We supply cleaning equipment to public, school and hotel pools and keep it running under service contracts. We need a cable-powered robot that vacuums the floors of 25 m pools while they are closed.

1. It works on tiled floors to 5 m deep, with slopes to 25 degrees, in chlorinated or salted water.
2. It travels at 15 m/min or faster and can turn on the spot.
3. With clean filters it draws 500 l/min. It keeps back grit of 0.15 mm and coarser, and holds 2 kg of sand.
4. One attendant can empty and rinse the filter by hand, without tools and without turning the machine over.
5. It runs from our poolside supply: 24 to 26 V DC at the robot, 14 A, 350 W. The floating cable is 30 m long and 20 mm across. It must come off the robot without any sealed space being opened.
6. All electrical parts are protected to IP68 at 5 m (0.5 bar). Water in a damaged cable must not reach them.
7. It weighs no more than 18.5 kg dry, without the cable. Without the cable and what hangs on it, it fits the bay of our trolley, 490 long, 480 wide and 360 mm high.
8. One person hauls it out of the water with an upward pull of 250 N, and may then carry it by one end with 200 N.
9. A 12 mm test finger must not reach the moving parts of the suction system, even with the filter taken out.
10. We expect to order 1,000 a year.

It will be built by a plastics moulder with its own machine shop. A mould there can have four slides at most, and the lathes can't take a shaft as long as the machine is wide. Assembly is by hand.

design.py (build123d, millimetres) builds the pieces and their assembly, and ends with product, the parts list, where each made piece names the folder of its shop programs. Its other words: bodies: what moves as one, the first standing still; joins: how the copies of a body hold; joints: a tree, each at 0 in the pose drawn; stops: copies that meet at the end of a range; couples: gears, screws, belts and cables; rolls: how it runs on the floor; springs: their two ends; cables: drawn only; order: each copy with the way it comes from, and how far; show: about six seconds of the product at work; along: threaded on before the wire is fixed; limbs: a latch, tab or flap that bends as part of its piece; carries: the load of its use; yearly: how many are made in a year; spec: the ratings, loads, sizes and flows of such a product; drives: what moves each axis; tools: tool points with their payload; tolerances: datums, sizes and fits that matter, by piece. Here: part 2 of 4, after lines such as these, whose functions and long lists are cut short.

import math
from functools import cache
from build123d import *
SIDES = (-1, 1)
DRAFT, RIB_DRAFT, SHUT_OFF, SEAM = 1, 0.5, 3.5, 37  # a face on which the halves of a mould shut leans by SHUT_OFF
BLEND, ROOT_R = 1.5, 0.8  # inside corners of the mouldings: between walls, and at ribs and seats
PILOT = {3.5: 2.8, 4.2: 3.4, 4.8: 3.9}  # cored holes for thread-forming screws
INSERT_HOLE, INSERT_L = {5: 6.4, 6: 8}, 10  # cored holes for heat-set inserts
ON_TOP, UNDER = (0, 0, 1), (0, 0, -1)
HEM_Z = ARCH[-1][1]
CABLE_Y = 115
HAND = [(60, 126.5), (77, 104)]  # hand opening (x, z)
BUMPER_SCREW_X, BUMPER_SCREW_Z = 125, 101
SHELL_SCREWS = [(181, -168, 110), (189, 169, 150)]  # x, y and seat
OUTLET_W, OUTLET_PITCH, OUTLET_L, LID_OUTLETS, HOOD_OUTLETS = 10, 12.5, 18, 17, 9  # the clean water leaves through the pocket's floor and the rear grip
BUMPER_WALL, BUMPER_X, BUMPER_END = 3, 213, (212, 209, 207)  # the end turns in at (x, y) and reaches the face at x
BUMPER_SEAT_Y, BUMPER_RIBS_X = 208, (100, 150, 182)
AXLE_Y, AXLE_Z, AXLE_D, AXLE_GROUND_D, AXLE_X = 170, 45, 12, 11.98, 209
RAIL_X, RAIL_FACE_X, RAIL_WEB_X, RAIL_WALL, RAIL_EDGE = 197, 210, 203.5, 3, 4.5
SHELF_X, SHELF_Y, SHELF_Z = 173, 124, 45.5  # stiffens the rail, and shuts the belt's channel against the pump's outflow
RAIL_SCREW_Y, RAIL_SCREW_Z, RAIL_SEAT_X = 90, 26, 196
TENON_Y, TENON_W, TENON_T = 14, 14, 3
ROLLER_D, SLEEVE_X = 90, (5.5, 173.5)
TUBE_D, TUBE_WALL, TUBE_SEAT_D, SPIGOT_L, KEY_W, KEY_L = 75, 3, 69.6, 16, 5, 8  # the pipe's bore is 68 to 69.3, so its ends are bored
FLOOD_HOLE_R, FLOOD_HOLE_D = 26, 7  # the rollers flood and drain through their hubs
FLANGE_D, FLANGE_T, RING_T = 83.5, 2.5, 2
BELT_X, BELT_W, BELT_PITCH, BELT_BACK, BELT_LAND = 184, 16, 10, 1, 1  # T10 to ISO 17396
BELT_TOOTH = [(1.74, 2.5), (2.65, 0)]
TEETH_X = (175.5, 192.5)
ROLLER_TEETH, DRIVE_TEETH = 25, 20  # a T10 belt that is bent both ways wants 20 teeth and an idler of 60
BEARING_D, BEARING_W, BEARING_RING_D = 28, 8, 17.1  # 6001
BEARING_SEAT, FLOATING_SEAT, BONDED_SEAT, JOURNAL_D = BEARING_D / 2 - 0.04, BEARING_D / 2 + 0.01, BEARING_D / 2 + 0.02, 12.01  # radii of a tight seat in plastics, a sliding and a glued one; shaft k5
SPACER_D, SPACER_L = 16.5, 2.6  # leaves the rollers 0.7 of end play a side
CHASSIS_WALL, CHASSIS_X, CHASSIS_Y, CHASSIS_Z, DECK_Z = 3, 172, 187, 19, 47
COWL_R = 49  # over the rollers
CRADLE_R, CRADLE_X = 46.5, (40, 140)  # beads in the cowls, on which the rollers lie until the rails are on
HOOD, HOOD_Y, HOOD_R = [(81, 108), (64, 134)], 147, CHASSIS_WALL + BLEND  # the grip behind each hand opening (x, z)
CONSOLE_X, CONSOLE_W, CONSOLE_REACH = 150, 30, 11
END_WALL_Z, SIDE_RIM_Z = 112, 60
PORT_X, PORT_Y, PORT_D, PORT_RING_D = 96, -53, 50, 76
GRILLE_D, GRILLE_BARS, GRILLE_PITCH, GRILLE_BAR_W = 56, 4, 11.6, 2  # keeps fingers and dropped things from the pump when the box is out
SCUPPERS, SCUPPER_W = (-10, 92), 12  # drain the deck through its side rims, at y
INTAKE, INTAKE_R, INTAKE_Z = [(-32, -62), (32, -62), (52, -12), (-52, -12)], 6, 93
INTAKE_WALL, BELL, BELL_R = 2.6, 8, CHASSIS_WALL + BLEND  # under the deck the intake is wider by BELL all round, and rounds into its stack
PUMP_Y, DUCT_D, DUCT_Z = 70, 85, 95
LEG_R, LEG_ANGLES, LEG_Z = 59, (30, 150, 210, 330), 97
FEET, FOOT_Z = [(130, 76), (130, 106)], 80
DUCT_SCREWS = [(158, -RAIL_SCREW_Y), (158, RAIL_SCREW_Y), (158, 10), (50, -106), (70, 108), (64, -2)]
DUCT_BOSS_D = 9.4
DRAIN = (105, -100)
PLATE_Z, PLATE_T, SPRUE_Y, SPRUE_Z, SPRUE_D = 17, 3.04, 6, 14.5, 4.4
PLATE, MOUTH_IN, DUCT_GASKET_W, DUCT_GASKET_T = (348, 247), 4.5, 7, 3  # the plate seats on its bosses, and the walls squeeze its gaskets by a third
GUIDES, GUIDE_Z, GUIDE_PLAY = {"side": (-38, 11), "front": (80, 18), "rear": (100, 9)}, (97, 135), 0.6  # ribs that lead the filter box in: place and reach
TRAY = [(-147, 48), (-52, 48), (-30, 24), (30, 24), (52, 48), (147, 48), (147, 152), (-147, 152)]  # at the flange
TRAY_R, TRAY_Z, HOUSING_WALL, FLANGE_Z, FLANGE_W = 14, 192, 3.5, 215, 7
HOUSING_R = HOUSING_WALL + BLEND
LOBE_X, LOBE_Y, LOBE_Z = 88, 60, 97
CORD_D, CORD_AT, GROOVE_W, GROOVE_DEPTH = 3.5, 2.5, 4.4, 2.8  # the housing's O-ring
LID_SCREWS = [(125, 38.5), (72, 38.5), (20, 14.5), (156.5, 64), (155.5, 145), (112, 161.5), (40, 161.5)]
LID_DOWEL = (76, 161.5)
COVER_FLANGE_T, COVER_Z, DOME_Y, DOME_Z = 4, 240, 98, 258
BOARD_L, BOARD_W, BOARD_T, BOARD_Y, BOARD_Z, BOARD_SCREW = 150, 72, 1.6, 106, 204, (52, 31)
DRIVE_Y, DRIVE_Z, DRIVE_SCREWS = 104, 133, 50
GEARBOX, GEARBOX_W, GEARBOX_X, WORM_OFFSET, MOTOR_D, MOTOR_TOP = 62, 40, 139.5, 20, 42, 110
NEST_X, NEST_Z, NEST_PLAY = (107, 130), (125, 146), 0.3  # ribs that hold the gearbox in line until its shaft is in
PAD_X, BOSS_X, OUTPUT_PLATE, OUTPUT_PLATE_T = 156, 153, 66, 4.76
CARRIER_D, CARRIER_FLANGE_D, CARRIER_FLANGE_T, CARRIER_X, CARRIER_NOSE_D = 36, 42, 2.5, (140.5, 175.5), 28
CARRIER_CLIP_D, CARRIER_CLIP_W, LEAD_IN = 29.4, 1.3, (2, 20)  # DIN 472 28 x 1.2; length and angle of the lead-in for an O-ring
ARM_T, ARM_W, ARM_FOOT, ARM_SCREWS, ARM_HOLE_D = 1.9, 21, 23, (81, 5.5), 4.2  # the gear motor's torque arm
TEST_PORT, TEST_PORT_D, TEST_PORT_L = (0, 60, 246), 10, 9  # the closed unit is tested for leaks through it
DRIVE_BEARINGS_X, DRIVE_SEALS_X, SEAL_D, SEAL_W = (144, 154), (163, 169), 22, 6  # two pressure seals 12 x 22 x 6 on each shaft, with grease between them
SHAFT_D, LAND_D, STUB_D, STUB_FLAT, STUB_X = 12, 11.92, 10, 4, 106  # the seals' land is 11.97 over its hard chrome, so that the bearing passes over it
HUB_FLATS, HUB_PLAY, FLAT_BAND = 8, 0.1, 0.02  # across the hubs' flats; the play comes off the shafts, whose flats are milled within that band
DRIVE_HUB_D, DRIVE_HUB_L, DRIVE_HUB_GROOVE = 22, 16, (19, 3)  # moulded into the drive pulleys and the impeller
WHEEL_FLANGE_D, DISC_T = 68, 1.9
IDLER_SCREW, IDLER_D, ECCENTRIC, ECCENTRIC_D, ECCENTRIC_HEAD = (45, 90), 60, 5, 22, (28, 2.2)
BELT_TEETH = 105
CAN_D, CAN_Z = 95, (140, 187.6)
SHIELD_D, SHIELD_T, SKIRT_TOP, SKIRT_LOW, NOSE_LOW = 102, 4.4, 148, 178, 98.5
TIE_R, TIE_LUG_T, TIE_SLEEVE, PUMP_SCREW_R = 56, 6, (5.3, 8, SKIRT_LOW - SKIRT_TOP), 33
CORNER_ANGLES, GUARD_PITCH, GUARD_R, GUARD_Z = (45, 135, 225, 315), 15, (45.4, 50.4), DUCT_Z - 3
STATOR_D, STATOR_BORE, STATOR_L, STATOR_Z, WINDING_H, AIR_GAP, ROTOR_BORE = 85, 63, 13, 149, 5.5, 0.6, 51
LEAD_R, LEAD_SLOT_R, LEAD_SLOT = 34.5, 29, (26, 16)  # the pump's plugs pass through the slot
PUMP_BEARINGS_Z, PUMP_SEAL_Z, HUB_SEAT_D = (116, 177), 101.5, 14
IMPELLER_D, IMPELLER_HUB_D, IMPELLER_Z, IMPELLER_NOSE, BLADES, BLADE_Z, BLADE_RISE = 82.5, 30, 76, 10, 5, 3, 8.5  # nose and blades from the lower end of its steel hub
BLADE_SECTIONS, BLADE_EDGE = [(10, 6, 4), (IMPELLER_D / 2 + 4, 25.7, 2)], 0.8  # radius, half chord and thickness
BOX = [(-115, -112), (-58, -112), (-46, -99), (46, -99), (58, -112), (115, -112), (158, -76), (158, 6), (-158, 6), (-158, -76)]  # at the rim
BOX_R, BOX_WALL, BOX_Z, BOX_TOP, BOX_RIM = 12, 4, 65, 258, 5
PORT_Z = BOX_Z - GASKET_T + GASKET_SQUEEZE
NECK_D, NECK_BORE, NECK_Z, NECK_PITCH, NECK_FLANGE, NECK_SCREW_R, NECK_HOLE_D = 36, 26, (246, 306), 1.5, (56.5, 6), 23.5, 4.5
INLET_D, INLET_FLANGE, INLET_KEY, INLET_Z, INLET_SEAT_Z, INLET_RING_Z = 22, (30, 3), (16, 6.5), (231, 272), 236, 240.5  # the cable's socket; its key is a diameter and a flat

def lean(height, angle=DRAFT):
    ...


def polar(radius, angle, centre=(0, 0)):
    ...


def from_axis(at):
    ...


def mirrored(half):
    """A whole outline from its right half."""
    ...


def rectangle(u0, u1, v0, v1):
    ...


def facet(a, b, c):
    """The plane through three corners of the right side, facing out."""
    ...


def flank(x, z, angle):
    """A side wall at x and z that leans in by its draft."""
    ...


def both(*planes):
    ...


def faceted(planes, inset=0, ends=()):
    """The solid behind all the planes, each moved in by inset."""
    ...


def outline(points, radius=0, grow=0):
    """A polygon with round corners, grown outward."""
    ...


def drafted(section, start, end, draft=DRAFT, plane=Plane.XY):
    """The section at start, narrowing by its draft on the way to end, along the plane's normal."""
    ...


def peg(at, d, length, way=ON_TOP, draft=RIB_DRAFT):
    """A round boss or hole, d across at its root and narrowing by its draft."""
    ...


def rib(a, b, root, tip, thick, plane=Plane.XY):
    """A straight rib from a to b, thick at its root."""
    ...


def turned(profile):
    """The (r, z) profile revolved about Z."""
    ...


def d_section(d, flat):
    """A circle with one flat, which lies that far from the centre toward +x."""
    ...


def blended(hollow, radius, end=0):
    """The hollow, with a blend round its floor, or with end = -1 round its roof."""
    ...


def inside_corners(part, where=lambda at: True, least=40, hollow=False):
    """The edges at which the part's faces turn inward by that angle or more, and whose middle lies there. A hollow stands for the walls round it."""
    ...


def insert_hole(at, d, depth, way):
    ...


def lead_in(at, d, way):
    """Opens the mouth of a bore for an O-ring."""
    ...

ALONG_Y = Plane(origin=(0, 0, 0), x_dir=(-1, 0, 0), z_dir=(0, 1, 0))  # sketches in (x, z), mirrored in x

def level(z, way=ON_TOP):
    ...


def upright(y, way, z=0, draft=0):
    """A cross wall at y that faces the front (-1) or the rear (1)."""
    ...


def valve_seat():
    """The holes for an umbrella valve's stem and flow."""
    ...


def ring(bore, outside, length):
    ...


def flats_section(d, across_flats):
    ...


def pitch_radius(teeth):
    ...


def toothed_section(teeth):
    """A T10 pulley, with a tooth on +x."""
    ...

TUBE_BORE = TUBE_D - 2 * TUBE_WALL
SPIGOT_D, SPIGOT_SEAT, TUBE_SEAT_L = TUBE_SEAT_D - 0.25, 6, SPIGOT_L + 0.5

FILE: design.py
def make_roller_hub(stock=0):
    """The bearing's seat is moulded with stock, and bored."""
    face, spigot, seat = SPACER_L / 2, SPIGOT_D / 2, BEARING_SEAT
    tube, web, shoulder, inner = SLEEVE_X[0], face + 3, face + BEARING_W, SLEEVE_X[0] + SPIGOT_L
    with BuildPart() as hub:
        add(turned([(seat + 0.5, face), (FLANGE_D / 2 - 0.03, face), (FLANGE_D / 2, tube), (spigot, tube), (spigot, tube + SPIGOT_SEAT), (spigot - 0.15, inner - 1), (spigot - 0.9, inner), (31.6, inner), (31.4, web),
                    (seat + 3, web), (seat + 2.85, shoulder + 2.5), (seat - 2.4, shoulder + 2.5), (seat - 2.5, shoulder), (seat - stock, shoulder), (seat - stock / 2, face + 0.6)]))
        fillet(inside_corners(hub.part, lambda at: abs(at.Z - web) < 0.01), BLEND)
        add([rib(polar(seat + 1, a), polar(33, a), web - 1, shoulder + 1, 2) for a in range(0, 360, 60)])
        fillet(inside_corners(hub.part, lambda at: from_axis(at) > seat + 1 and at.Z < shoulder + 0.9), ROOT_R)
        add([peg((*polar(FLOOD_HOLE_R, a), web), FLOOD_HOLE_D, web - face, UNDER) for a in range(30, 360, 60)], mode=Mode.SUBTRACT)
    return hub.part


def make_roller_tube():
    (inner, outer), seat = SLEEVE_X, TUBE_SEAT_D / 2
    end = lambda z, way: [(seat + 0.5, z), (seat, z + way * 0.5), (seat, z + way * TUBE_SEAT_L), (TUBE_BORE / 2, z + way * TUBE_SEAT_L)]
    with BuildPart() as tube:
        add(turned([(TUBE_D / 2, inner), (TUBE_D / 2, outer), *end(outer, -1), *end(inner, 1)[::-1]]))
        with BuildSketch(Plane.YZ), Locations((0, outer)):
            SlotCenterToCenter(2 * KEY_L, KEY_W, rotation=90)
        extrude(amount=TUBE_D, mode=Mode.SUBTRACT)
    return tube.part


def make_roller_sleeve():
    return turned(rectangle(TUBE_D / 2, ROLLER_D / 2, *SLEEVE_X))


def make_axle_spacer():
    return ring(AXLE_D + 0.2, SPACER_D, SPACER_L)


# ---------------------------------------------------------------- chassis

COWL_TOP = AXLE_Z + COWL_R + CHASSIS_WALL
LEGS = [polar(LEG_R, a, (0, PUMP_Y)) for a in LEG_ANGLES]
POSTS = [*((x, y, LEG_Z) for x, y in LEGS), *((s * x, y, FOOT_Z) for x, y in FEET for s in SIDES)]


def roller_room(end):
    with BuildPart() as room:
        with BuildSketch(Plane.YZ):
            with BuildLine():
                foot, crown = (end * (AXLE_Y - COWL_R), AXLE_Z), (end * AXLE_Y, AXLE_Z + COWL_R)
                RadiusArc(foot, crown, end * COWL_R)
                Polyline(crown, (end * 230, crown[1]), (end * 230, 0), (foot[0] - end * lean(AXLE_Z, RIB_DRAFT), 0), foot)
            make_face()
        extrude(amount=RAIL_FACE_X, both=True)
        for x in [s * x for x in CRADLE_X for s in SIDES]:
            with BuildSketch(Plane(origin=(x, end * AXLE_Y, AXLE_Z), x_dir=(0, -end, 0), z_dir=UNDER).rotated((-end * 3, 0, 0))):
                Polygon((CRADLE_R, -1), (COWL_R + 1, -2.5), (COWL_R + 1, 2.5), (CRADLE_R, 1), align=None)
            revolve(axis=Axis((0, end * AXLE_Y, AXLE_Z), (-end, 0, 0)), revolution_arc=82, mode=Mode.SUBTRACT)
        fillet(inside_corners(room.part, lambda at: 1 < abs(at.X) < CHASSIS_X, hollow=True), ROOT_R)
    return room.part


def hood(end, inset=0):
    (wide, knee), (narrow, top) = HOOD
    slope = facet((wide, 0, knee), (narrow, 0, top), (wide, 1, knee))
    walls = [*both(flank(wide, knee, DRAFT), slope), level(top), upright(end * HOOD_Y, -end, COWL_TOP, SHUT_OFF), upright(end * (CHASSIS_Y - 0.5), end, COWL_TOP - 1, RIB_DRAFT)]
    form = faceted(walls, inset, [level(FOOT_Z - bool(inset), UNDER)])
    return form.fillet(HOOD_R - inset, form.edges().filter_by(lambda e: FOOT_Z < e.center().Z and abs(e.center().Y) < HOOD_Y + 30))


def hood_mouth(end):
    (narrow, top), (wide, knee) = HAND
    section = outline(mirrored([(wide + lean(knee + 1 - HEM_Z, SHUT_OFF), HEM_Z), (wide, knee + 1), (narrow + 1, top - 1)]))
    return drafted(section, end * (CHASSIS_Y - 6), end * (CHASSIS_Y + 4), 0, ALONG_Y)


def hood_outlets():
    """Slots down the back of the rear grip."""
    places = [(k - (HOOD_OUTLETS - 1) / 2) * OUTLET_PITCH for k in range(HOOD_OUTLETS)]
    low, top = COWL_TOP + 1, HOOD[1][1]
    return [drafted(outline(rectangle(x - OUTLET_W / 2, x + OUTLET_W / 2, HOOD_Y - 1, HOOD_Y + 2 * HOOD_R)), top, low, RIB_DRAFT) for x in places]


def console_tip(screw):
    x, _, top = screw
    return flank(x + CONSOLE_REACH, top, SHUT_OFF)


def console(side, screw, inset=0):
    """Carries one of the shell's screws out over the belt."""
    x, y, top = screw
    plan = rectangle(*sorted((side * CONSOLE_X, side * (x + 2 * CONSOLE_REACH))), y - CONSOLE_W / 2, y + CONSOLE_W / 2)
    form = drafted(outline(plan, CHASSIS_WALL + 2.5, -inset), COWL_TOP - 8, top - inset)
    return blended(form, BLEND, -1) if inset else form & faceted(both(console_tip(screw)))


def belt_room(side, screw):
    """Under a console's arm."""
    x, y, top = screw
    knee, half = max(top - 20, COWL_TOP + 3), CONSOLE_W / 2 + BLEND + 0.5
    root = CHASSIS_X + 0.4 + lean(knee - COWL_TOP - 1, SHUT_OFF)
    arm = facet((root, 0, knee), (x + CONSOLE_REACH, 0, top - 6), (root, 1, knee)).reverse()
    walls = [flank(root, knee, -SHUT_OFF).reverse(), arm, console_tip(screw), *(upright(y + way * half, way, top, SHUT_OFF) for way in SIDES)]
    room = faceted([*walls, level(FOOT_Z, UNDER)])
    return room if side > 0 else room.mirror(Plane.YZ)


def post_room(x, y, top):
    return peg((x, y, DECK_Z - CHASSIS_WALL), 11, top - DECK_Z)


def box_guide(place, reach, wall, angle):
    """A rib at that place along a wall of the filter box, which lies that far from the middle and faces that angle."""
    knee, top = GUIDE_Z
    face = lambda z: wall - lean(BOX_TOP - z) + GUIDE_PLAY
    with BuildPart() as guide:
        add(rib((face(DECK_Z) - 1, place), (face(knee) + reach + 4, place), DECK_Z - 1, top, CHASSIS_WALL))
        for a, b in (((face(DECK_Z), DECK_Z), (face(knee), knee)), ((face(knee), knee), (face(knee) + reach, top))):
            split(bisect_by=Plane(origin=(a[0], 0, a[1]), z_dir=(b[1] - a[1], 0, a[0] - b[0])))
    return guide.part.rotate(Axis.Z, angle)


@cache
def chassis_deck():
    """All that lies under the top of the deck and the cowls."""
    with BuildSketch() as section:
        Polygon(*rectangle(-AXLE_Y, AXLE_Y, 0, DECK_Z), align=None)
        for end in SIDES:
            with Locations((end * AXLE_Y, AXLE_Z)):
                Circle(COWL_R + CHASSIS_WALL)
            Polygon(*rectangle(*sorted((end * AXLE_Y, end * 300)), 0, COWL_TOP), align=None)
    return drafted(section.sketch, -300, 300, 0, Plane.YZ)


def plenum():
    """Leads the clean water from the ports to the pump."""
    under, inner_y = DECK_Z - CHASSIS_WALL, AXLE_Y - COWL_R - CHASSIS_WALL
    with BuildPart() as room:
        add(drafted(outline(rectangle(CHASSIS_WALL - CHASSIS_X, CHASSIS_X - CHASSIS_WALL, -inner_y, inner_y), 4), CHASSIS_Z, under, RIB_DRAFT))
        add(drafted(outline(INTAKE, INTAKE_R, BELL), DECK_Z, CHASSIS_Z - 1, RIB_DRAFT), mode=Mode.SUBTRACT)
        fillet(room.faces().sort_by(Axis.Z)[-1].edges(), BLEND)
        for s in SIDES:
            add([rib((s * (x + 3), y), (s * CHASSIS_X, y), under, CHASSIS_Z + 2, 2.6) for x, y in DUCT_SCREWS[:3]], mode=Mode.SUBTRACT)
            add(rib((s * (CONSOLE_X - 4), -inner_y - 1), (s * (CONSOLE_X - 4), inner_y + 1), under, under - 10, 2), mode=Mode.SUBTRACT)
            add([peg((s * x, y, under), DUCT_BOSS_D, under - PLATE_Z, UNDER) for x, y in DUCT_SCREWS], mode=Mode.SUBTRACT)
        fillet(inside_corners(room.part, lambda at: at.Z > CHASSIS_Z + 3, hollow=True), ROOT_R)
    return room.part


def intake_bore():
    """With a bell mouth, so that the water fills the stack as it turns up from the floor."""
    with BuildPart() as bore:
        add(drafted(outline(INTAKE, INTAKE_R, -INTAKE_WALL), CHASSIS_Z - 1, INTAKE_Z + 1, RIB_DRAFT))
        add(blended(drafted(outline(INTAKE, INTAKE_R, BELL - INTAKE_WALL), CHASSIS_Z - 1, DECK_Z - CHASSIS_WALL, RIB_DRAFT), BLEND, -1))
        fillet(inside_corners(bore.part), BELL_R)
    return bore.part

def make_chassis():
    wall, under, inner_y = CHASSIS_WALL, DECK_Z - CHASSIS_WALL, AXLE_Y - COWL_R - CHASSIS_WALL
    with BuildPart() as chassis:
        add(chassis_deck())
        add(drafted(outline(rectangle(-CHASSIS_X - 0.5, CHASSIS_X + 0.5, -CHASSIS_Y, CHASSIS_Y)), COWL_TOP, CHASSIS_Z, RIB_DRAFT), mode=Mode.INTERSECT)
        add(drafted(outline(INTAKE, INTAKE_R), DECK_Z, INTAKE_Z - 3, RIB_DRAFT))
        add(drafted(outline(INTAKE, INTAKE_R, -0.4), INTAKE_Z - 3, INTAKE_Z, 30))  # leads into the box's chimney
        add([Pos(x, y, DECK_Z) * Rot(0, 0, 25) * peg((0, 0, 0), 17, top - DECK_Z) for x, y, top in POSTS])
        for s in SIDES:
            add([hood(s), *(console(s, screw) for screw in SHELL_SCREWS)])
            add([belt_room(s, screw) for screw in SHELL_SCREWS], mode=Mode.SUBTRACT)
            add(peg((s * PORT_X, PORT_Y, DECK_Z), PORT_RING_D, PORT_Z - DECK_Z, draft=3))
        fillet(inside_corners(chassis.part, lambda at: abs(at.X) < CHASSIS_X - 2 and (at.Z < SIDE_RIM_Z or inner_y < abs(at.Y) < CHASSIS_Y - 1)), BLEND)
        add(peg((0, PUMP_Y, DECK_Z), DUCT_D + 2 * wall, DUCT_Z - DECK_Z))
        fillet(inside_corners(chassis.part, lambda at: at.Z < SIDE_RIM_Z), ROOT_R)
        add([rib(polar(DUCT_D / 2 + 1, a, (0, PUMP_Y)), polar(LEG_R - 7, a, (0, PUMP_Y)), DECK_Z - 1, DUCT_Z - 3, 2.6) for a in LEG_ANGLES])
        for s in SIDES:
            (x, front), (_, rear) = FEET
            stops = [-inner_y - 4, *(y + k * SCUPPER_W / 2 for y in SCUPPERS for k in SIDES), inner_y + 4]
            add([rib((s * (CHASSIS_X - 4), a), (s * (CHASSIS_X - 4), b), DECK_Z - 1, SIDE_RIM_Z, 2.4) for a, b in zip(stops[::2], stops[1::2])])
            add(rib((s * 40, front), (s * (CHASSIS_X - 4), front), DECK_Z - 1, SIDE_RIM_Z - 1, 2.2))
            add([rib((s * x, a), (s * x, b), DECK_Z - 1, SIDE_RIM_Z - 2, 2.2) for a, b in ((BOX[7][1] + 10, front), (rear, inner_y + 4))])
            for (place, reach), box_wall, angle in zip(GUIDES.values(), (BOX[7][0], -BOX[0][1], BOX[7][1]), (90 - s * 90, 270, 90)):
                add(box_guide(s * place, reach, box_wall, angle))
        fillet(inside_corners(chassis.part, lambda at: abs(at.Y) < HOOD_Y - 5 and at.Z < FOOT_Z), ROOT_R)
        for s in SIDES:
            for end in SIDES:  # end wall and its gussets
                y = end * (CHASSIS_Y - 2)
                add(rib((s * (HOOD[0][0] - 3), y), (s * (BUMPER_SCREW_X + 18), y), COWL_TOP - 1, END_WALL_Z - 3, wall))
                add([rib((s * (BUMPER_SCREW_X + k * 12), y), (s * (BUMPER_SCREW_X + k * 12), end * (AXLE_Y - 10)), COWL_TOP - 2, END_WALL_Z - 5, 2) for k in SIDES])
        fillet(inside_corners(chassis.part, lambda at: HOOD_Y < abs(at.Y) < CHASSIS_Y - 3 and abs(at.X) < CONSOLE_X and at.Z < END_WALL_Z - 5.5), ROOT_R)
        for s in SIDES:
            for k in SIDES:  # webbed bosses and tenons that carry the rail through the belt's loop
                webs = (RAIL_SCREW_Y, RAIL_SCREW_Z), (TENON_Y, PLATE_Z + DUCT_GASKET_T + 0.2)
                add([rib((k * y, low), (k * y, SHELF_Z - 2), s * (CHASSIS_X - 1), s * (RAIL_SEAT_X - 0.5), wall, Plane.YZ) for y, low in webs])
                add(peg((s * (CHASSIS_X - 1), k * RAIL_SCREW_Y, RAIL_SCREW_Z), 11, RAIL_SEAT_X - CHASSIS_X + 1, (s, 0, 0)))
                add(rib((k * TENON_Y - TENON_W / 2, RAIL_SCREW_Z), (k * TENON_Y + TENON_W / 2, RAIL_SCREW_Z), s * (CHASSIS_X - 1), s * (RAIL_WEB_X - 0.5), TENON_T + 0.2, Plane.YZ))
        fillet(inside_corners(chassis.part, lambda at: at.Z < under and abs(at.X) < RAIL_SEAT_X - 1), ROOT_R)
        corners, bumper_y = [(s, k) for s in SIDES for k in SIDES], BUMPER_SEAT_Y - BUMPER_WALL
        add([peg((s * BUMPER_SCREW_X, k * (CHASSIS_Y - 2), BUMPER_SCREW_Z), 11, bumper_y - CHASSIS_Y + 2, (0, k, 0)) for s, k in corners])
        add([peg((s * BUMPER_SCREW_X, k * bumper_y, BUMPER_SCREW_Z), PILOT[4.8], 19, (0, -k, 0)) for s, k in corners], mode=Mode.SUBTRACT)
        add([peg((s * RAIL_SEAT_X, k * RAIL_SCREW_Y, RAIL_SCREW_Z), PILOT[4.8], RAIL_SEAT_X - CHASSIS_X, (-s, 0, 0)) for s, k in corners], mode=Mode.SUBTRACT)
        add([plenum(), *(roller_room(end) for end in SIDES)], mode=Mode.SUBTRACT)
        add([peg((s * x, y, under), DUCT_BOSS_D, under - PLATE_Z, UNDER) for x, y in DUCT_SCREWS for s in SIDES])
        add([hole for x, y in DUCT_SCREWS for s in SIDES for hole in (peg((s * x, y, PLATE_Z), PILOT[4.2], 18), peg((s * x, y, DECK_Z), 4.6, 9.5, UNDER, DRAFT))], mode=Mode.SUBTRACT)
        add(peg((0, SPRUE_Y, under), SPRUE_D, under - SPRUE_Z, UNDER))  # the sprue's stub locates the plate
        add(intake_bore(), mode=Mode.SUBTRACT)
        add([peg((0, PUMP_Y, under), DUCT_D, DUCT_Z - under), peg((0, PUMP_Y, under), DUCT_D + 4, 3, draft=45)], mode=Mode.SUBTRACT)
        add([hole for x, y, top in POSTS for hole in (post_room(x, y, top), peg((x, y, top - wall), 5.4, wall))], mode=Mode.SUBTRACT)
        add([blended(peg((s * PORT_X, PORT_Y, under), PORT_RING_D - 2 * wall, PORT_Z - DECK_Z, draft=3), BLEND, -1) for s in SIDES], mode=Mode.SUBTRACT)
        with BuildSketch(Plane.XY.offset(PORT_Z)), Locations([(s * PORT_X, PORT_Y) for s in SIDES]):
            Circle(GRILLE_D / 2)
            with GridLocations(GRILLE_PITCH, 0, GRILLE_BARS, 1):
                Rectangle(GRILLE_BAR_W, PORT_RING_D, mode=Mode.SUBTRACT)
        extrude(amount=-wall, mode=Mode.SUBTRACT)
        add([room for s in SIDES for room in (hood(s, wall), hood_mouth(s), *(console(s, screw, wall) for screw in SHELL_SCREWS))], mode=Mode.SUBTRACT)
        seats = [(s * x, y, top) for x, y, top in SHELL_SCREWS for s in SIDES]
        add([peg((x, y, top - 1), 2 * INSERT_HOLE[6], 14.5, UNDER) for x, y, top in seats])
        fillet(inside_corners(chassis.part, lambda at: any((at - Vector(x, y, top - wall)).length < INSERT_HOLE[6] + 0.1 for x, y, top in seats)), BLEND)
        add([*(insert_hole(seat, 6, 12, UNDER) for seat in seats), *hood_outlets()], mode=Mode.SUBTRACT)
    return chassis.part


def make_duct_plate():
    """Closes the plenum and stiffens the chassis; the water runs in under it from both sides to its mouth."""
    with BuildPart() as plate:
        with BuildSketch():
            RectangleRounded(*PLATE, 5)
            add(outline(INTAKE, INTAKE_R + 1, BELL - MOUTH_IN), mode=Mode.SUBTRACT)
            with Locations([(s * x, y) for x, y in DUCT_SCREWS for s in SIDES]):
                Circle(2.4, mode=Mode.SUBTRACT)
            with Locations((0, SPRUE_Y)):
                Circle(2.1, mode=Mode.SUBTRACT)
            with Locations([(s * DRAIN[0], DRAIN[1]) for s in SIDES]):  # empty the plenum when the robot is lifted out
                add(valve_seat(), mode=Mode.SUBTRACT)
        extrude(amount=PLATE_T)
    return plate.part


def make_duct_gasket():
    """Under the plenum's outer wall."""
    with BuildPart() as gasket:
        with BuildSketch():
            RectangleRounded(*PLATE, 5)
            RectangleRounded(*(size - 2 * DUCT_GASKET_W for size in PLATE), 2, mode=Mode.SUBTRACT)
        extrude(amount=DUCT_GASKET_T)
    return gasket.part


def make_mouth_gasket():
    """Under the intake's wall, between the dirty water and the clean."""
    with BuildPart() as gasket:
        with BuildSketch():
            add(outline(INTAKE, INTAKE_R + 1, BELL - MOUTH_IN + DUCT_GASKET_W))
            add(outline(INTAKE, INTAKE_R + 1, BELL - MOUTH_IN), mode=Mode.SUBTRACT)
        extrude(amount=DUCT_GASKET_T)
    return gasket.part


# ---------------------------------------------------------------- sealed drive unit

FLOOR_Z = TRAY_Z + HOUSING_WALL
DRIVE_HOLES = [(j * DRIVE_SCREWS / 2, k * DRIVE_SCREWS / 2) for j in SIDES for k in SIDES]
BOARD_HOLES = [(j * BOARD_SCREW[0], k * BOARD_SCREW[1]) for j in SIDES for k in SIDES]
ARM_HOLES = [(s * ARM_SCREWS[0], DRIVE_Y + k * ARM_SCREWS[1]) for s in SIDES for k in SIDES]
FLOOR_BOSSES = [*((x, BOARD_Y + y) for x, y in BOARD_HOLES), *ARM_HOLES]
NECK_HOLES = [polar(NECK_SCREW_R, a) for a in CORNER_ANGLES]
LUGS = [(s * x, y) for x, y in [*LID_SCREWS, LID_DOWEL] for s in SIDES]


def lobe_plan(side, front):
    return rectangle(*sorted((side * LOBE_X, side * TRAY[6][0])), front, TRAY[6][1])


@cache
def housing_form(inset=0):
    lobes = [blended(drafted(outline(lobe_plan(s, LOBE_Y), TRAY_R, -inset), FLANGE_Z, LOBE_Z + inset), HOUSING_R - inset) for s in SIDES]
    with BuildPart() as form:
        add(blended(drafted(outline(TRAY, TRAY_R, -inset), FLANGE_Z, TRAY_Z + inset), BLEND))  # stays flat round the pump's O-ring
        add(lobes)
        if not inset:
            add(lobe_roots(lobes, TRAY_Z, -1, BLEND + 1))
    return form.part


def lobe_roots(lobes, z, way, margin):
    """The blends round the lobes that leave a floor at z that way, as far as that margin from its edge."""
    with BuildPart() as roots:
        add([*lobes, drafted(outline(TRAY, 0, 10), z, z - way * HOUSING_WALL, 0)])
        fillet(inside_corners(roots.part, lambda at: abs(at.Z - z) < 0.01), BLEND)
        add(drafted(outline(TRAY, TRAY_R, -margin), z - way, z + way * 2 * BLEND, 5), mode=Mode.INTERSECT)
    return roots.part


def toward_wall(x, y):
    """A point in the tray's wall beside a lug."""
    if abs(x) > TRAY[6][0]:
        return x - math.copysign(12, x), y
    return x, y + (-12 if y > PUMP_Y else 12)


def lead_slot():
    with BuildSketch() as slot:
        with Locations((0, -LEAD_SLOT_R)):
            SlotOverall(*LEAD_SLOT)
    return slot.sketch


def gearbox_nest(side):
    half, (knee, top) = GEARBOX / 2 + NEST_PLAY, NEST_Z
    seat = mirrored([(half, DRIVE_Z - half), (half + 0.3, knee), (half + 14, top), (half + 14, top + 2)])
    with BuildPart() as nest:
        add([rib((side * x, LOBE_Y), (side * x, TRAY[6][1]), LOBE_Z, top + 1, 2.6) for x in NEST_X])
        add(drafted(Pos(DRIVE_Y, 0) * outline(seat), -PAD_X, PAD_X, 0, Plane.YZ), mode=Mode.SUBTRACT)
        add([rib((side * (GEARBOX_X - 0.1), DRIVE_Y + k * 23), (side * TRAY[6][0], DRIVE_Y + k * 23), LOBE_Z, DRIVE_Z + half, 2.8) for k in SIDES])
    return nest.part


def make_drive_housing():
    """No screw passes through its walls but the pump's, which lie inside that motor's O-ring."""
    with BuildPart() as room:
        add(housing_form(HOUSING_WALL))
        add([gearbox_nest(s) for s in SIDES], mode=Mode.SUBTRACT)
        add([peg((x, y, TRAY_Z), 8, BOARD_Z - TRAY_Z) for x, y in FLOOR_BOSSES], mode=Mode.SUBTRACT)
        fillet(inside_corners(room.part, lambda at: at.Z < FLOOR_Z + 1, hollow=True), ROOT_R)
    with BuildPart() as housing:
        add(housing_form())
        add(drafted(outline(TRAY, TRAY_R, FLANGE_W), FLANGE_Z, FLANGE_Z - GROOVE_DEPTH - HOUSING_WALL))
        fillet(inside_corners(housing.part, lambda at: at.Z > FLOOR_Z), BLEND)
        add([peg((x, y, FLANGE_Z), 10, 16, UNDER) for x, y in LUGS])
        add([rib((x, y), toward_wall(x, y), FLANGE_Z - 4, FLANGE_Z - 15, 2.4) for x, y in LUGS])
        for s in SIDES:
            add([peg((s * x, y, LOBE_Z + 1), 11, LOBE_Z + 1 - FOOT_Z, UNDER) for x, y in FEET])
            add([peg((s * x, y, FOOT_Z), PILOT[4.8], LOBE_Z - FOOT_Z - 0.5) for x, y in FEET], mode=Mode.SUBTRACT)
            root, way = TRAY[6][0] - 4, (s, 0, 0)
            add(peg((s * root, DRIVE_Y, DRIVE_Z), CARRIER_FLANGE_D + 1, BOSS_X - root, way))
            add([peg((s * root, DRIVE_Y + y, DRIVE_Z + z), 2 * INSERT_HOLE[6], PAD_X - root, way) for y, z in DRIVE_HOLES])
        fillet(inside_corners(housing.part, lambda at: LOBE_Z - 1 < at.Z < TRAY_Z - 2 * BLEND), ROOT_R)
        add(room.part, mode=Mode.SUBTRACT)
        for s in SIDES:
            mouth, way = (s * BOSS_X, DRIVE_Y, DRIVE_Z), (-s, 0, 0)
            add([peg(mouth, CARRIER_D + 0.25, BOSS_X - GEARBOX_X, way), lead_in(mouth, CARRIER_D + 0.25, way)], mode=Mode.SUBTRACT)
            add([insert_hole((s * PAD_X, DRIVE_Y + y, DRIVE_Z + z), 6, INSERT_L + 1, way) for y, z in DRIVE_HOLES], mode=Mode.SUBTRACT)
            add([peg((s * x, y, FLANGE_Z), PILOT[4.2], 13.5, UNDER) for x, y in LID_SCREWS], mode=Mode.SUBTRACT)
            add(peg((s * LID_DOWEL[0], LID_DOWEL[1], FLANGE_Z), 4.2, 13.5, UNDER), mode=Mode.SUBTRACT)
        with BuildSketch(Plane.XY.offset(FLANGE_Z)):  # O-ring groove
            add(outline(TRAY, TRAY_R, CORD_AT + GROOVE_W / 2))
            add(outline(TRAY, TRAY_R, CORD_AT - GROOVE_W / 2), mode=Mode.SUBTRACT)
        extrude(amount=-GROOVE_DEPTH, mode=Mode.SUBTRACT)
        fillet(inside_corners(housing.part, lambda at: abs(at.Z - FLANGE_Z + GROOVE_DEPTH) < 0.01), ROOT_R)
        add([peg((x, y, BOARD_Z), PILOT[3.5], 9, UNDER) for x, y in FLOOR_BOSSES], mode=Mode.SUBTRACT)
        add([peg((*polar(PUMP_SCREW_R, a, (0, PUMP_Y)), FLOOR_Z), 4.7, HOUSING_WALL, UNDER) for a in CORNER_ANGLES], mode=Mode.SUBTRACT)
        add(peg((0, PUMP_Y, FLOOR_Z), 16.2, HOUSING_WALL, UNDER), mode=Mode.SUBTRACT)
        add(drafted(Pos(0, PUMP_Y) * lead_slot(), FLOOR_Z, TRAY_Z), mode=Mode.SUBTRACT)
    return housing.part


def make_housing_seal():
    path = outline(TRAY, TRAY_R, CORD_AT).wire()
    with BuildPart() as seal:
        with BuildSketch(Plane(origin=path @ 0, z_dir=path % 0)):
            Circle(CORD_D / 2)
        sweep(path=path)
    return seal.part


@cache
def cover_form(inset=0):
    domes = [blended(drafted(outline(lobe_plan(s, DOME_Y), TRAY_R, -inset), FLANGE_Z, DOME_Z - inset, 2), HOUSING_R - inset, -1) for s in SIDES]
    with BuildPart() as form:
        add(blended(drafted(outline(TRAY, TRAY_R, -inset), FLANGE_Z, COVER_Z - inset, 2), HOUSING_R - inset, -1))
        add(domes)
        if not inset:
            add(lobe_roots(domes, COVER_Z, 1, HOUSING_R + 1))
        add(blended(peg((*TEST_PORT[:2], COVER_Z - 6), 56 - 2 * inset, 10 - inset, draft=5), BLEND, -1))
    return form.part


def inlet_seat():
    """About the cable's axis: a cup for the socket, keyed in its floor, and four bosses for the neck's screws."""
    top, middle, floor = NECK_Z[0], COVER_Z - HOUSING_WALL / 2, INLET_SEAT_Z - HOUSING_WALL
    with BuildPart() as seat:
        for at, d, low in (((0, 0), INLET_FLANGE[0] - 0.5, floor), *((at, 9.5, floor - 1.5) for at in NECK_HOLES)):
            add([peg((*at, middle), d, top - middle), peg((*at, middle), d, middle - low, UNDER)])
        add([rib(polar(INLET_D / 2 + 2, a), polar(NECK_SCREW_R - 3, a), middle, top - 0.5, 2.6) for a in CORNER_ANGLES])
    with BuildPart() as holes:
        add([peg((0, 0, top), INLET_D + 0.3, top - INLET_SEAT_Z, UNDER), lead_in((0, 0, top), INLET_D + 0.3, UNDER)])
        add(drafted(d_section(INLET_KEY[0] + 0.4, INLET_KEY[1] + 0.2), INLET_SEAT_Z, floor, RIB_DRAFT))
        add([peg((*at, top), PILOT[4.2], 12, UNDER) for at in NECK_HOLES])
    return seat.part, holes.part


def make_housing_cover(tapped=True):
    top = FLANGE_Z + COVER_FLANGE_T
    with BuildPart() as gussets:
        add([rib((s * x, TRAY[0][1] - 8), (s * x, TRAY[6][1] + 8), top - 1, COVER_Z, 2.4) for x in (90, 108) for s in SIDES])
        add([rib((-TRAY[6][0] - 8, y), (TRAY[6][0] + 8, y), top - 1, COVER_Z, 2.4) for y in (82, 118)])
        add([rib((x, TRAY[2][1] - 8), (x, TRAY[6][1] + 8), top - 1, COVER_Z, 2.4) for x in (-8, 8)])
        add(drafted(outline(TRAY, TRAY_R, FLANGE_W), top - 1, top + 15, 26), mode=Mode.INTERSECT)
    with BuildPart() as cover:
        add(cover_form())
        add(drafted(outline(TRAY, TRAY_R, FLANGE_W), FLANGE_Z, top))
        fillet(inside_corners(cover.part, lambda at: at.Z < top + 1 or abs(at.X) < LOBE_X / 2), BLEND)
        add([peg((x, y, FLANGE_Z), 10, COVER_FLANGE_T, draft=DRAFT) for x, y in LUGS])
        add(gussets.part)
        fillet(inside_corners(cover.part, lambda at: top + 3 < at.Z < top + 10), ROOT_R)
        add(cover_form(HOUSING_WALL), mode=Mode.SUBTRACT)
        for s in SIDES:
            add([peg((s * x, y, top), 4.7, COVER_FLANGE_T, UNDER) for x, y in LID_SCREWS], mode=Mode.SUBTRACT)
            add(peg((s * LID_DOWEL[0], LID_DOWEL[1], FLANGE_Z), 4, 4, UNDER, 3))
        seat, holes = inlet_seat()
        add(Pos(0, CABLE_Y) * seat)
        fillet(inside_corners(cover.part, lambda at: from_axis(at - Vector(0, CABLE_Y)) < NECK_FLANGE[0] / 2 + 1 and at.Z < NECK_Z[0] - 1), ROOT_R)
        add(Pos(0, CABLE_Y) * holes, mode=Mode.SUBTRACT)
        x, y, z = TEST_PORT
        add([peg((x, y, z - 4), TEST_PORT_D + 7, 4), peg((x, y, z - 4), TEST_PORT_D + 7, TEST_PORT_L - 4, UNDER)])
        add(peg(TEST_PORT, TEST_PORT_D, TEST_PORT_L, UNDER, 0) if tapped else peg(TEST_PORT, TEST_PORT_D - 2, TEST_PORT_L, UNDER), mode=Mode.SUBTRACT)
        add(peg(TEST_PORT, TEST_RING[0] + 2 * TEST_RING_WIDTH, TEST_RING_DEPTH, UNDER), mode=Mode.SUBTRACT)
    return cover.part


INLET_RING, CAN_RING, SHIELD_RING, CARRIER_RING, TEST_RING = (18.5, 2), (88, 2), (80, 2), (32.5, 2), (10, 1)  # O-rings: bore and cord
RING_DEPTH, RING_WIDTH, RING_CORNER, TEST_RING_DEPTH, TEST_RING_WIDTH = 1.55, 2.65, 0.4, 0.75, 1.4


def face_groove(size, z, way):
    middle = sum(size) / 2
    groove = turned(rectangle(middle - RING_WIDTH / 2, middle + RING_WIDTH / 2, *sorted((z, z + way * RING_DEPTH))))
    return blended(groove, RING_CORNER, 0 if way < 0 else -1)


# Outputs, idlers and belts: each round piece's z is the robot's x

def make_output_plate(stock=0):
    """In (y, z) from the output's axis. The carrier's seat is cut with stock, and bored."""
    arm = (IDLER_SCREW[0] - DRIVE_Y, IDLER_SCREW[1] - DRIVE_Z)
    with BuildPart() as plate:
        with BuildSketch() as section:
            half = OUTPUT_PLATE / 2
            Polygon((half, half), (-half, half), (-half, -7), (arm[0] - 19, arm[1] + 9), (arm[0] - 19, arm[1] - 18), (arm[0] + 12, arm[1] - 18), (-14, -half), (half, -half), align=None)
            fillet(section.vertices(), 8)
            Circle(CARRIER_D / 2 - stock, mode=Mode.SUBTRACT)
            with Locations(*DRIVE_HOLES, arm):
                Circle(3.3, mode=Mode.SUBTRACT)
        extrude(amount=OUTPUT_PLATE_T)
    return plate.part


ARM_X, ARM_RISE, ARM_BOLTS = GEARBOX_X - GEARBOX_W, BOARD_Z - DRIVE_Z, [(y, z) for y, z in DRIVE_HOLES if z > 0]


def arm_outline(top):
    """A T on its head, from the gearbox's two upper holes up to that height."""
    (_, level_y), end = ARM_BOLTS[0], DRIVE_SCREWS / 2 + 7
    with BuildSketch() as section:
        Polygon(*mirrored([(end, level_y - 7), (end, level_y + 7), (ARM_W / 2, level_y + 11), (ARM_W / 2, top)]), align=None)
        fillet(section.vertices().filter_by(lambda v: v.Y < top - 1), 4)
        with Locations(ARM_BOLTS):
            Circle(3.3, mode=Mode.SUBTRACT)
    return section.sketch


def make_torque_arm():
    """The gear motor rides on its shaft, and this keeps it from turning. It lies on the gearbox at z = 0, with y up from the output."""
    knee = ARM_RISE - ARM_T
    with BuildPart() as arm:
        with BuildSketch(Plane.YZ) as section:
            Polygon((knee - 1, 0), (ARM_RISE + ARM_T, 0), (ARM_RISE + ARM_T, ARM_FOOT), (ARM_RISE, ARM_FOOT), (ARM_RISE, ARM_T), (knee - 1, ARM_T), align=None)
            fillet(section.vertices().sort_by_distance((ARM_RISE + ARM_T, 0))[0], 2 * ARM_T)
            fillet(section.vertices().sort_by_distance((ARM_RISE, ARM_T))[0], ARM_T)
        extrude(amount=ARM_W / 2, both=True)
        extrude(arm_outline(knee - 1), amount=ARM_T, dir=ON_TOP)
        add([peg((k * ARM_SCREWS[1], ARM_RISE, ARM_X - ARM_SCREWS[0]), ARM_HOLE_D, ARM_T, (0, 1, 0), 0) for k in SIDES], mode=Mode.SUBTRACT)
    return arm.part


CARRIER_GROOVE_X, CARRIER_GROOVE_D, CARRIER_THROAT = 146.5, 33, 19
CARRIER_CLIP_X = (DRIVE_BEARINGS_X[0] - CARRIER_CLIP_W, DRIVE_BEARINGS_X[0])


def make_seal_carrier():
    """Pressed into the plate up to its flange, so that the belt's pull goes from the two bearings straight into the plate."""
    (inner, outer), r, tight, nose = CARRIER_X, CARRIER_D / 2 - 0.04, CARRIER_D / 2 + 0.02, CARRIER_NOSE_D / 2
    flange, groove, clip, shoulder = PAD_X - CARRIER_FLANGE_T, CARRIER_GROOVE_D / 2, CARRIER_CLIP_D / 2, DRIVE_BEARINGS_X[1] + BEARING_W
    seat, seal, throat = FLOATING_SEAT, SEAL_D / 2, CARRIER_THROAT / 2
    outside = [(r - 0.8, inner), (r, inner + 2), (r, CARRIER_GROOVE_X), (groove, CARRIER_GROOVE_X), (groove, CARRIER_GROOVE_X + RING_WIDTH), (r, CARRIER_GROOVE_X + RING_WIDTH), (r, flange),
               (CARRIER_FLANGE_D / 2, flange), (CARRIER_FLANGE_D / 2, PAD_X), (tight, PAD_X), (tight, shoulder - 1), (tight - 0.6, shoulder + 2), (nose, shoulder + 4), (nose, outer - 0.5), (nose - 0.5, outer)]
    inside = [(seal + 0.4, outer), (seal, outer - 1), (seal, DRIVE_SEALS_X[0]), (throat, DRIVE_SEALS_X[0]), (throat, shoulder), (seat, shoulder),
              (seat, CARRIER_CLIP_X[1]), (clip, CARRIER_CLIP_X[1]), (clip, CARRIER_CLIP_X[0]), (seat, CARRIER_CLIP_X[0]), (seat, inner + 0.5), (seat + 0.5, inner)]
    return turned([*outside, *inside])


PULLEY_X, HUB_X = TEETH_X[0] - FLANGE_T, TEETH_X[1] - DRIVE_HUB_L
SHAFT_BAR, END_TAP, STUB_L, UNDERCUT = 15.875, 14, DRIVE_HUB_L - 0.3, (9.5, 1.1)
COLLAR_R, STUB_R, HUB_FLAT = SHAFT_BAR / 2, STUB_D / 2 - 0.02, (HUB_FLATS - HUB_PLAY) / 2


def flat_cut(flat, z0, z1):
    return drafted(outline(rectangle(flat, SHAFT_D, -SHAFT_D, SHAFT_D)), z0, z1, 0)


def hub_end(shoulder, way, journal):
    """What both shafts share, from the bearing's journal out: the seals' land, and the tapped stub that takes a drive hub."""
    at = lambda z: shoulder + way * z
    land, (neck, width) = LAND_D / 2, UNDERCUT
    return [(JOURNAL_D / 2, journal), (land, journal + way * 0.5), (land, at(-1)), (land - 0.27, shoulder), (neck / 2, shoulder), (neck / 2, at(width)), (STUB_R, at(width)),
            (STUB_R, at(STUB_L - 1)), (STUB_R - 1, at(STUB_L)), (2.5, at(STUB_L)), (2.5, at(STUB_L - END_TAP)), (0, at(STUB_L - END_TAP))]


def hub_flats(shoulder, way):
    return [Rot(0, 0, a) * flat_cut(HUB_FLAT, shoulder, shoulder + way * STUB_L) for a in (0, 180)]


def make_drive_shaft():
    r, (inner, outer) = JOURNAL_D / 2, DRIVE_BEARINGS_X
    with BuildPart() as shaft:
        add(turned([(0, STUB_X), (STUB_R - 1, STUB_X), (STUB_R, STUB_X + 1), (STUB_R, GEARBOX_X), (r - 0.3, GEARBOX_X), (r, GEARBOX_X + 1), (r, inner + BEARING_W), (COLLAR_R, inner + BEARING_W),
                    (COLLAR_R, outer), (r, outer), *hub_end(HUB_X, 1, outer + BEARING_W)]))
        add([flat_cut(STUB_FLAT, STUB_X, GEARBOX_X - 1), *hub_flats(HUB_X, 1)], mode=Mode.SUBTRACT)
    return shaft.part


def drive_hub_blank():
    r, (groove, width) = DRIVE_HUB_D / 2, DRIVE_HUB_GROOVE
    low, high = (DRIVE_HUB_L - width) / 2, (DRIVE_HUB_L + width) / 2
    return turned([(0, 0), (r, 0), (r, low), (groove / 2, low), (groove / 2, high), (r, high), (r, DRIVE_HUB_L), (0, DRIVE_HUB_L)])


def hub_bore():
    return flats_section(STUB_D, HUB_FLATS)


def make_drive_hub():
    """Knurled and grooved for the plastic round it. The end screw clamps it, steel on steel, against the shaft's shoulder."""
    with BuildPart() as hub:
        add(drive_hub_blank())
        extrude(hub_bore(), amount=DRIVE_HUB_L, dir=ON_TOP, mode=Mode.SUBTRACT)
    return hub.part


def make_drive_pulley():
    """From the inner face of its steel hub."""
    (teeth_in, teeth_out), boss, rim = (x - HUB_X for x in TEETH_X), DRIVE_HUB_D / 2 + 3, pitch_radius(DRIVE_TEETH) - 6.8
    with BuildPart() as pulley:
        add(drafted(toothed_section(DRIVE_TEETH), teeth_in, teeth_out, RIB_DRAFT))
        add(peg((0, 0, teeth_in), WHEEL_FLANGE_D, FLANGE_T, UNDER, 0.6))
        add(peg((0, 0, teeth_in - FLANGE_T), 2 * rim, FLANGE_T - teeth_in, draft=3), mode=Mode.SUBTRACT)
        with BuildPart(mode=Mode.SUBTRACT):
            add(turned([(boss + 0.2, 3), (rim - 0.2, 3), (rim, teeth_out), (boss, teeth_out)]))
            add([rib(polar(boss - 1, a), polar(rim + 1, a), 2, teeth_out, 2.4) for a in range(30, 360, 60)], mode=Mode.SUBTRACT)
        fillet(inside_corners(pulley.part, lambda at: from_axis(at) < rim + 0.1), BLEND)
        add(drive_hub_blank(), mode=Mode.SUBTRACT)
    return pulley.part


DISC_HOLES, DISC_HOLE_R, DISC_HOLE_D = 6, 20, 7


def make_pulley_disc():
    with BuildPart() as disc:
        with BuildSketch():
            Circle(WHEEL_FLANGE_D / 2)
            Circle(2.75, mode=Mode.SUBTRACT)
            with PolarLocations(DISC_HOLE_R, DISC_HOLES):
                Circle(DISC_HOLE_D / 2, mode=Mode.SUBTRACT)
        extrude(amount=DISC_T)
    return disc.part


PLATE_FACE_X, IDLER_FACE_X = PAD_X + OUTPUT_PLATE_T, TEETH_X[1] + FLANGE_T

IDLER_HUB_D, SPANNER_HOLE_D, SPANNER_HOLE_AT, SPANNER_HOLE_DEPTH = 29, 4, 6, 6


def make_idler():
    bore, hub, flange, back = ECCENTRIC_D / 2 + 0.1, IDLER_HUB_D / 2, WHEEL_FLANGE_D / 2, PLATE_FACE_X + 0.3
    return turned([(bore + 0.5, back), (hub, back), (hub, PULLEY_X), (flange, PULLEY_X), (flange, TEETH_X[0]), (IDLER_D / 2, TEETH_X[0]), (IDLER_D / 2, TEETH_X[1]), (flange, TEETH_X[1]),
                   (flange, IDLER_FACE_X), (bore + 0.5, IDLER_FACE_X), (bore, IDLER_FACE_X - 0.5), (bore, back + 0.5)])


ECCENTRIC_FACE_X = IDLER_FACE_X + 0.3 + ECCENTRIC_HEAD[1]


def make_eccentric():
    """The idler's pin: turned about its screw, it tightens the belt."""
    r, head, under = ECCENTRIC_D / 2, ECCENTRIC_HEAD[0] / 2, IDLER_FACE_X + 0.3
    with BuildPart() as pin:
        add(turned([(0, PLATE_FACE_X), (r - 0.5, PLATE_FACE_X), (r, PLATE_FACE_X + 0.5), (r, under), (head, under), (head, ECCENTRIC_FACE_X), (0, ECCENTRIC_FACE_X)]))
        with Locations((ECCENTRIC, 0, ECCENTRIC_FACE_X)):
            Hole(3.3)
        with Locations((-SPANNER_HOLE_AT, 0, ECCENTRIC_FACE_X)):
            Hole(SPANNER_HOLE_D / 2, SPANNER_HOLE_DEPTH)
    return pin.part


def belt_path(angle):
    """For the eccentric at that angle, each wheel from the rear roller round to the front one: centre, pitch radius (negative on the belt's back), heading in, angle of wrap (with the radius's sign), and the run that leads to it."""
    wheels = [((AXLE_Y, AXLE_Z), pitch_radius(ROLLER_TEETH)), ((DRIVE_Y, DRIVE_Z), pitch_radius(DRIVE_TEETH)),
              (polar(ECCENTRIC, angle, IDLER_SCREW), -IDLER_D / 2 - BELT_BACK), ((-AXLE_Y, AXLE_Z), pitch_radius(ROLLER_TEETH))]
    runs = []
    for (a, ra), (b, rb) in zip(wheels[-1:] + wheels, wheels):
        span = math.dist(a, b)
        runs.append((math.atan2(b[1] - a[1], b[0] - a[0]) + math.asin((ra - rb) / span), math.sqrt(span ** 2 - (ra - rb) ** 2)))
    return [(centre, r, heading, math.copysign(((after - heading) * math.copysign(1, r)) % math.tau, r), run) for (centre, r), (heading, run), (after, _) in zip(wheels, runs, runs[1:] + runs)]


def tension_angle():
    """Where the eccentric stands when the belt is tight."""
    slack, tight = 130, 315
    for _ in range(40):
        angle = (slack + tight) / 2
        length = sum(run + r * wrap for _, r, _, wrap, run in belt_path(angle))
        slack, tight = (angle, tight) if length < BELT_TEETH * BELT_PITCH else (slack, angle)
    return angle


TENSION = tension_angle()
BELT_PATH = belt_path(TENSION)
IDLER_AT = polar(ECCENTRIC, TENSION, IDLER_SCREW)


def beside(centre, radius, heading):
    return centre[0] + radius * math.sin(heading), centre[1] - radius * math.cos(heading)


def on_belt(s, out):
    """The point s along the pitch line, and out toward the belt's back."""
    for centre, r, heading, wrap, run in BELT_PATH:
        if s < run:
            y, z = beside(centre, r + out, heading)
            return y - (run - s) * math.cos(heading), z - (run - s) * math.sin(heading)
        if s < run + r * wrap:
            return beside(centre, r + out, heading + (s - run) / r)
        s -= run + r * wrap


def tooth_angle(wheel):
    """The direction, in degrees from +y, of a tooth of that wheel that meshes with the belt."""
    _, r, heading, _, run = BELT_PATH[wheel]
    s = run + sum(run + r * wrap for _, r, _, wrap, run in BELT_PATH[:wheel])
    return math.degrees(heading + (-s % BELT_PITCH) / r) - 90


def make_belt():
    tooth = [*((-u, depth) for u, depth in BELT_TOOTH[::-1]), *BELT_TOOTH]
    with BuildPart() as belt:
        with BuildSketch():
            with BuildLine():
                arcs = [[beside(centre, r + BELT_BACK, heading + k * wrap / 2) for k in range(3)] for centre, r, heading, wrap, _ in BELT_PATH]
                for before, arc in zip(arcs[-1:] + arcs, arcs):
                    Line(before[2], arc[0])
                    ThreePointArc(*arc)
            make_face()
            Polygon(*(on_belt((k + 0.5) * BELT_PITCH + u, -BELT_LAND - depth) for k in range(BELT_TEETH) for u, depth in tooth), align=None, mode=Mode.SUBTRACT)
        extrude(amount=BELT_W / 2, both=True)
    return belt.part


# ---------------------------------------------------------------- pump, about its own axis

CAN_SEAT = CAN_D / 2 + 0.12
TIE_HEAD_Z = SKIRT_LOW + TIE_LUG_T


def make_lower_shield(stock=0):
    """The seats of bearing and seals are moulded with stock, and bored. The bearing slides in with its shaft, and is bonded."""
    floor, seat, bearing, seal = CAN_Z[0], BONDED_SEAT, PUMP_BEARINGS_Z[0], SEAL_D / 2
    with BuildPart() as shield:
        add(turned([(0, NOSE_LOW), (seal + 2, NOSE_LOW), (seal + 3.2, PUMP_SEAL_Z), (seal + 3.3, bearing - 4), (seat + 3.3, bearing - 1), (seat + 3.5, bearing + 6), (42, floor - SHIELD_T),
                    (SHIELD_D / 2 - 0.2, floor - SHIELD_T), (SHIELD_D / 2, SKIRT_TOP), (0, SKIRT_TOP)]))
        fillet(shield.edges().filter_by(GeomType.CIRCLE).filter_by(lambda e: bearing - 5 < (e @ 0).Z < floor and e.radius < GUARD_R[0]), 2)
        add([rib(polar(seal, a), polar(LEG_R - 4, a), SKIRT_TOP, NOSE_LOW, 3.2) for a in LEG_ANGLES])  # vanes take the swirl out of the water
        fillet(inside_corners(shield.part), ROOT_R)
        bars = [a for a in range(0, 360, GUARD_PITCH) if a not in LEG_ANGLES]  # keep fingers from the impeller; their tips lean on the duct's rim
        add([rib(polar(GUARD_R[0], a), polar(GUARD_R[1], a), floor - 1, GUARD_Z, 3.4) for a in bars])
        fillet(inside_corners(shield.part, lambda at: abs(at.Z - floor + SHIELD_T) < 0.01 and from_axis(at) < GUARD_R[1] - 1), BLEND)
        add([peg((*polar(LEG_R, a), SKIRT_TOP), 11.6, SKIRT_TOP - LEG_Z, UNDER) for a in LEG_ANGLES])
        fillet(inside_corners(shield.part, lambda at: from_axis(at) > SHIELD_D / 2 + 1 and at.Z > NOSE_LOW + 1), ROOT_R)
        add([peg((*polar(TIE_R, a), SKIRT_TOP), 13, 13, UNDER) for a in CORNER_ANGLES])
        add(turned([(0, NOSE_LOW), (SHAFT_D / 2 + 0.6, NOSE_LOW), (SHAFT_D / 2 + 0.7, PUMP_SEAL_Z), (seal - stock, PUMP_SEAL_Z), (seal - stock / 2, bearing - 2), (seal + 0.6 - stock / 2, bearing),
                    (seat - stock, bearing), (seat - stock / 2, bearing + BEARING_W), (42, floor), (CAN_SEAT, floor), (CAN_SEAT + 0.15, SKIRT_TOP), (0, SKIRT_TOP)]), mode=Mode.SUBTRACT)
        fillet(inside_corners(shield.part, lambda at: abs(at.Z - floor) < 0.01), ROOT_R)
        add(face_groove(CAN_RING, floor, -1), mode=Mode.SUBTRACT)
        add([hole for a in LEG_ANGLES for hole in (peg((*polar(LEG_R, a), LEG_Z), PILOT[4.8], 17), peg((*polar(LEG_R, a), SKIRT_TOP), 5.6, 30, UNDER))], mode=Mode.SUBTRACT)
        add([insert_hole((*polar(TIE_R, a), SKIRT_TOP), 5, 13, UNDER) for a in CORNER_ANGLES], mode=Mode.SUBTRACT)
    return shield.part


WAVE_H = 1.4


def make_upper_shield(stock=0):
    """The bearing slides in its seat, so that the wave washer preloads both."""
    roof, seat, bearing = CAN_Z[1], FLOATING_SEAT, PUMP_BEARINGS_Z[1]
    shoulder = bearing + BEARING_W + WAVE_H
    with BuildPart() as shield:
        add(turned([(0, roof), (seat - 2.6, roof), (seat - 2.5, shoulder), (seat - stock, shoulder), (seat - stock / 2, bearing + 0.5), (seat + 0.5, bearing), (seat + 3, bearing), (seat + 3.2, roof),
                    (CAN_SEAT, roof), (CAN_SEAT + 0.15, SKIRT_LOW), (SHIELD_D / 2, SKIRT_LOW), (SHIELD_D / 2 - 0.2, TRAY_Z), (8, TRAY_Z), (7.9, TRAY_Z + 3), (5.5, TRAY_Z + 3), (5.4, TRAY_Z), (0, TRAY_Z)]))
        for a in CORNER_ANGLES:
            add(drafted(Rot(0, 0, a) * outline(rectangle(SHIELD_D / 2 - 2, TIE_R + 6, -6, 6), 2), SKIRT_LOW, TIE_HEAD_Z))
            add(peg((*polar(TIE_R, a), TIE_HEAD_Z), 5.6, TIE_LUG_T, UNDER), mode=Mode.SUBTRACT)
            add(peg((*polar(PUMP_SCREW_R, a), roof + 1), 9, 10, UNDER))
        fillet(inside_corners(shield.part, lambda at: seat + 1 < from_axis(at) < CAN_SEAT - 1), BLEND)
        fillet(inside_corners(shield.part, lambda at: from_axis(at) > CAN_SEAT - 1), ROOT_R)
        add([peg((*polar(PUMP_SCREW_R, a), TRAY_Z), PILOT[4.2], 11, UNDER) for a in CORNER_ANGLES], mode=Mode.SUBTRACT)
        add([face_groove(CAN_RING, roof, 1), face_groove(SHIELD_RING, TRAY_Z, -1), drafted(lead_slot(), TRAY_Z, roof)], mode=Mode.SUBTRACT)
    return shield.part


CAN_LEDGE_D = 81


def make_pump_can():
    """Its chamfers clear the blends in the shields."""
    (low, high), r, bore = CAN_Z, CAN_D / 2, STATOR_D / 2 + 0.03
    return turned([(CAN_LEDGE_D / 2, low), (r - ROOT_R, low), (r, low + ROOT_R), (r, high - ROOT_R), (r - ROOT_R, high), (bore + 0.4, high), (bore, high - 0.4), (bore, STATOR_Z), (CAN_LEDGE_D / 2, STATOR_Z)])


HUB_Z, HUB_COLLAR_D = (STATOR_Z - 5, STATOR_Z + STATOR_L + 2), 56
IMPELLER_TOP = IMPELLER_Z + DRIVE_HUB_L
PUMP_SHAFT_Z = (IMPELLER_TOP - STUB_L, PUMP_BEARINGS_Z[1] + BEARING_W)


def make_pump_shaft():
    """Knurled under the rotor's hub."""
    r, seat, high, (lower, upper) = JOURNAL_D / 2, HUB_SEAT_D / 2 + 0.015, PUMP_SHAFT_Z[1], PUMP_BEARINGS_Z
    with BuildPart() as shaft:
        add(turned([*hub_end(IMPELLER_TOP, -1, lower)[::-1], (r, lower + BEARING_W), (COLLAR_R, lower + BEARING_W), (COLLAR_R, HUB_Z[0]), (seat, HUB_Z[0]),
                    (seat, upper - 0.3), (seat - 0.3, upper), (r, upper), (r, high - 0.5), (r - 0.5, high), (0, high)]))
        add(hub_flats(IMPELLER_TOP, -1), mode=Mode.SUBTRACT)
    return shaft.part


def make_rotor_hub():
    (low, high), bore, r, ledge = HUB_Z, HUB_SEAT_D / 2, ROTOR_BORE / 2 - 0.02, STATOR_Z - 2
    return turned([(bore + 0.4, low), (HUB_COLLAR_D / 2, low), (HUB_COLLAR_D / 2, ledge), (r, ledge), (r, high - 0.5), (r - 0.5, high), (bore + 0.4, high), (bore, high - 0.4), (bore, low + 0.4)])


def blade(below=0):
    """One blade along +x, of constant pitch: flat on top, arched underneath and thin at both edges; with below, the room that deep under it."""
    low, high, land = BLADE_Z - BLADE_RISE / 2, BLADE_Z + BLADE_RISE / 2, lean(BLADE_EDGE, 15)
    with BuildPart() as vane:
        for x, chord, thick in BLADE_SECTIONS:
            with BuildSketch(Plane(origin=(x, 0, 0), x_dir=(0, -1, 0), z_dir=(-1, 0, 0))):
                with BuildLine():
                    if below:
                        spread = chord + lean(below, SHUT_OFF + 0.5)
                        Polyline((-chord, high), (-spread, high - below), (spread, low - below), (chord, low), close=True)
                    else:
                        Polyline((chord, low), (chord - land, low + BLADE_EDGE), (land - chord, high + BLADE_EDGE), (-chord, high))
                        Bezier((-chord, high), (0, BLADE_Z - 2 * (thick - BLADE_EDGE)), (chord, low))
                make_face()
        loft(ruled=True)
    return vane.part


def under_blades():
    return [Rot(0, 0, k * 360 / BLADES) * blade(below=BLADE_RISE + 10) for k in range(BLADES)]
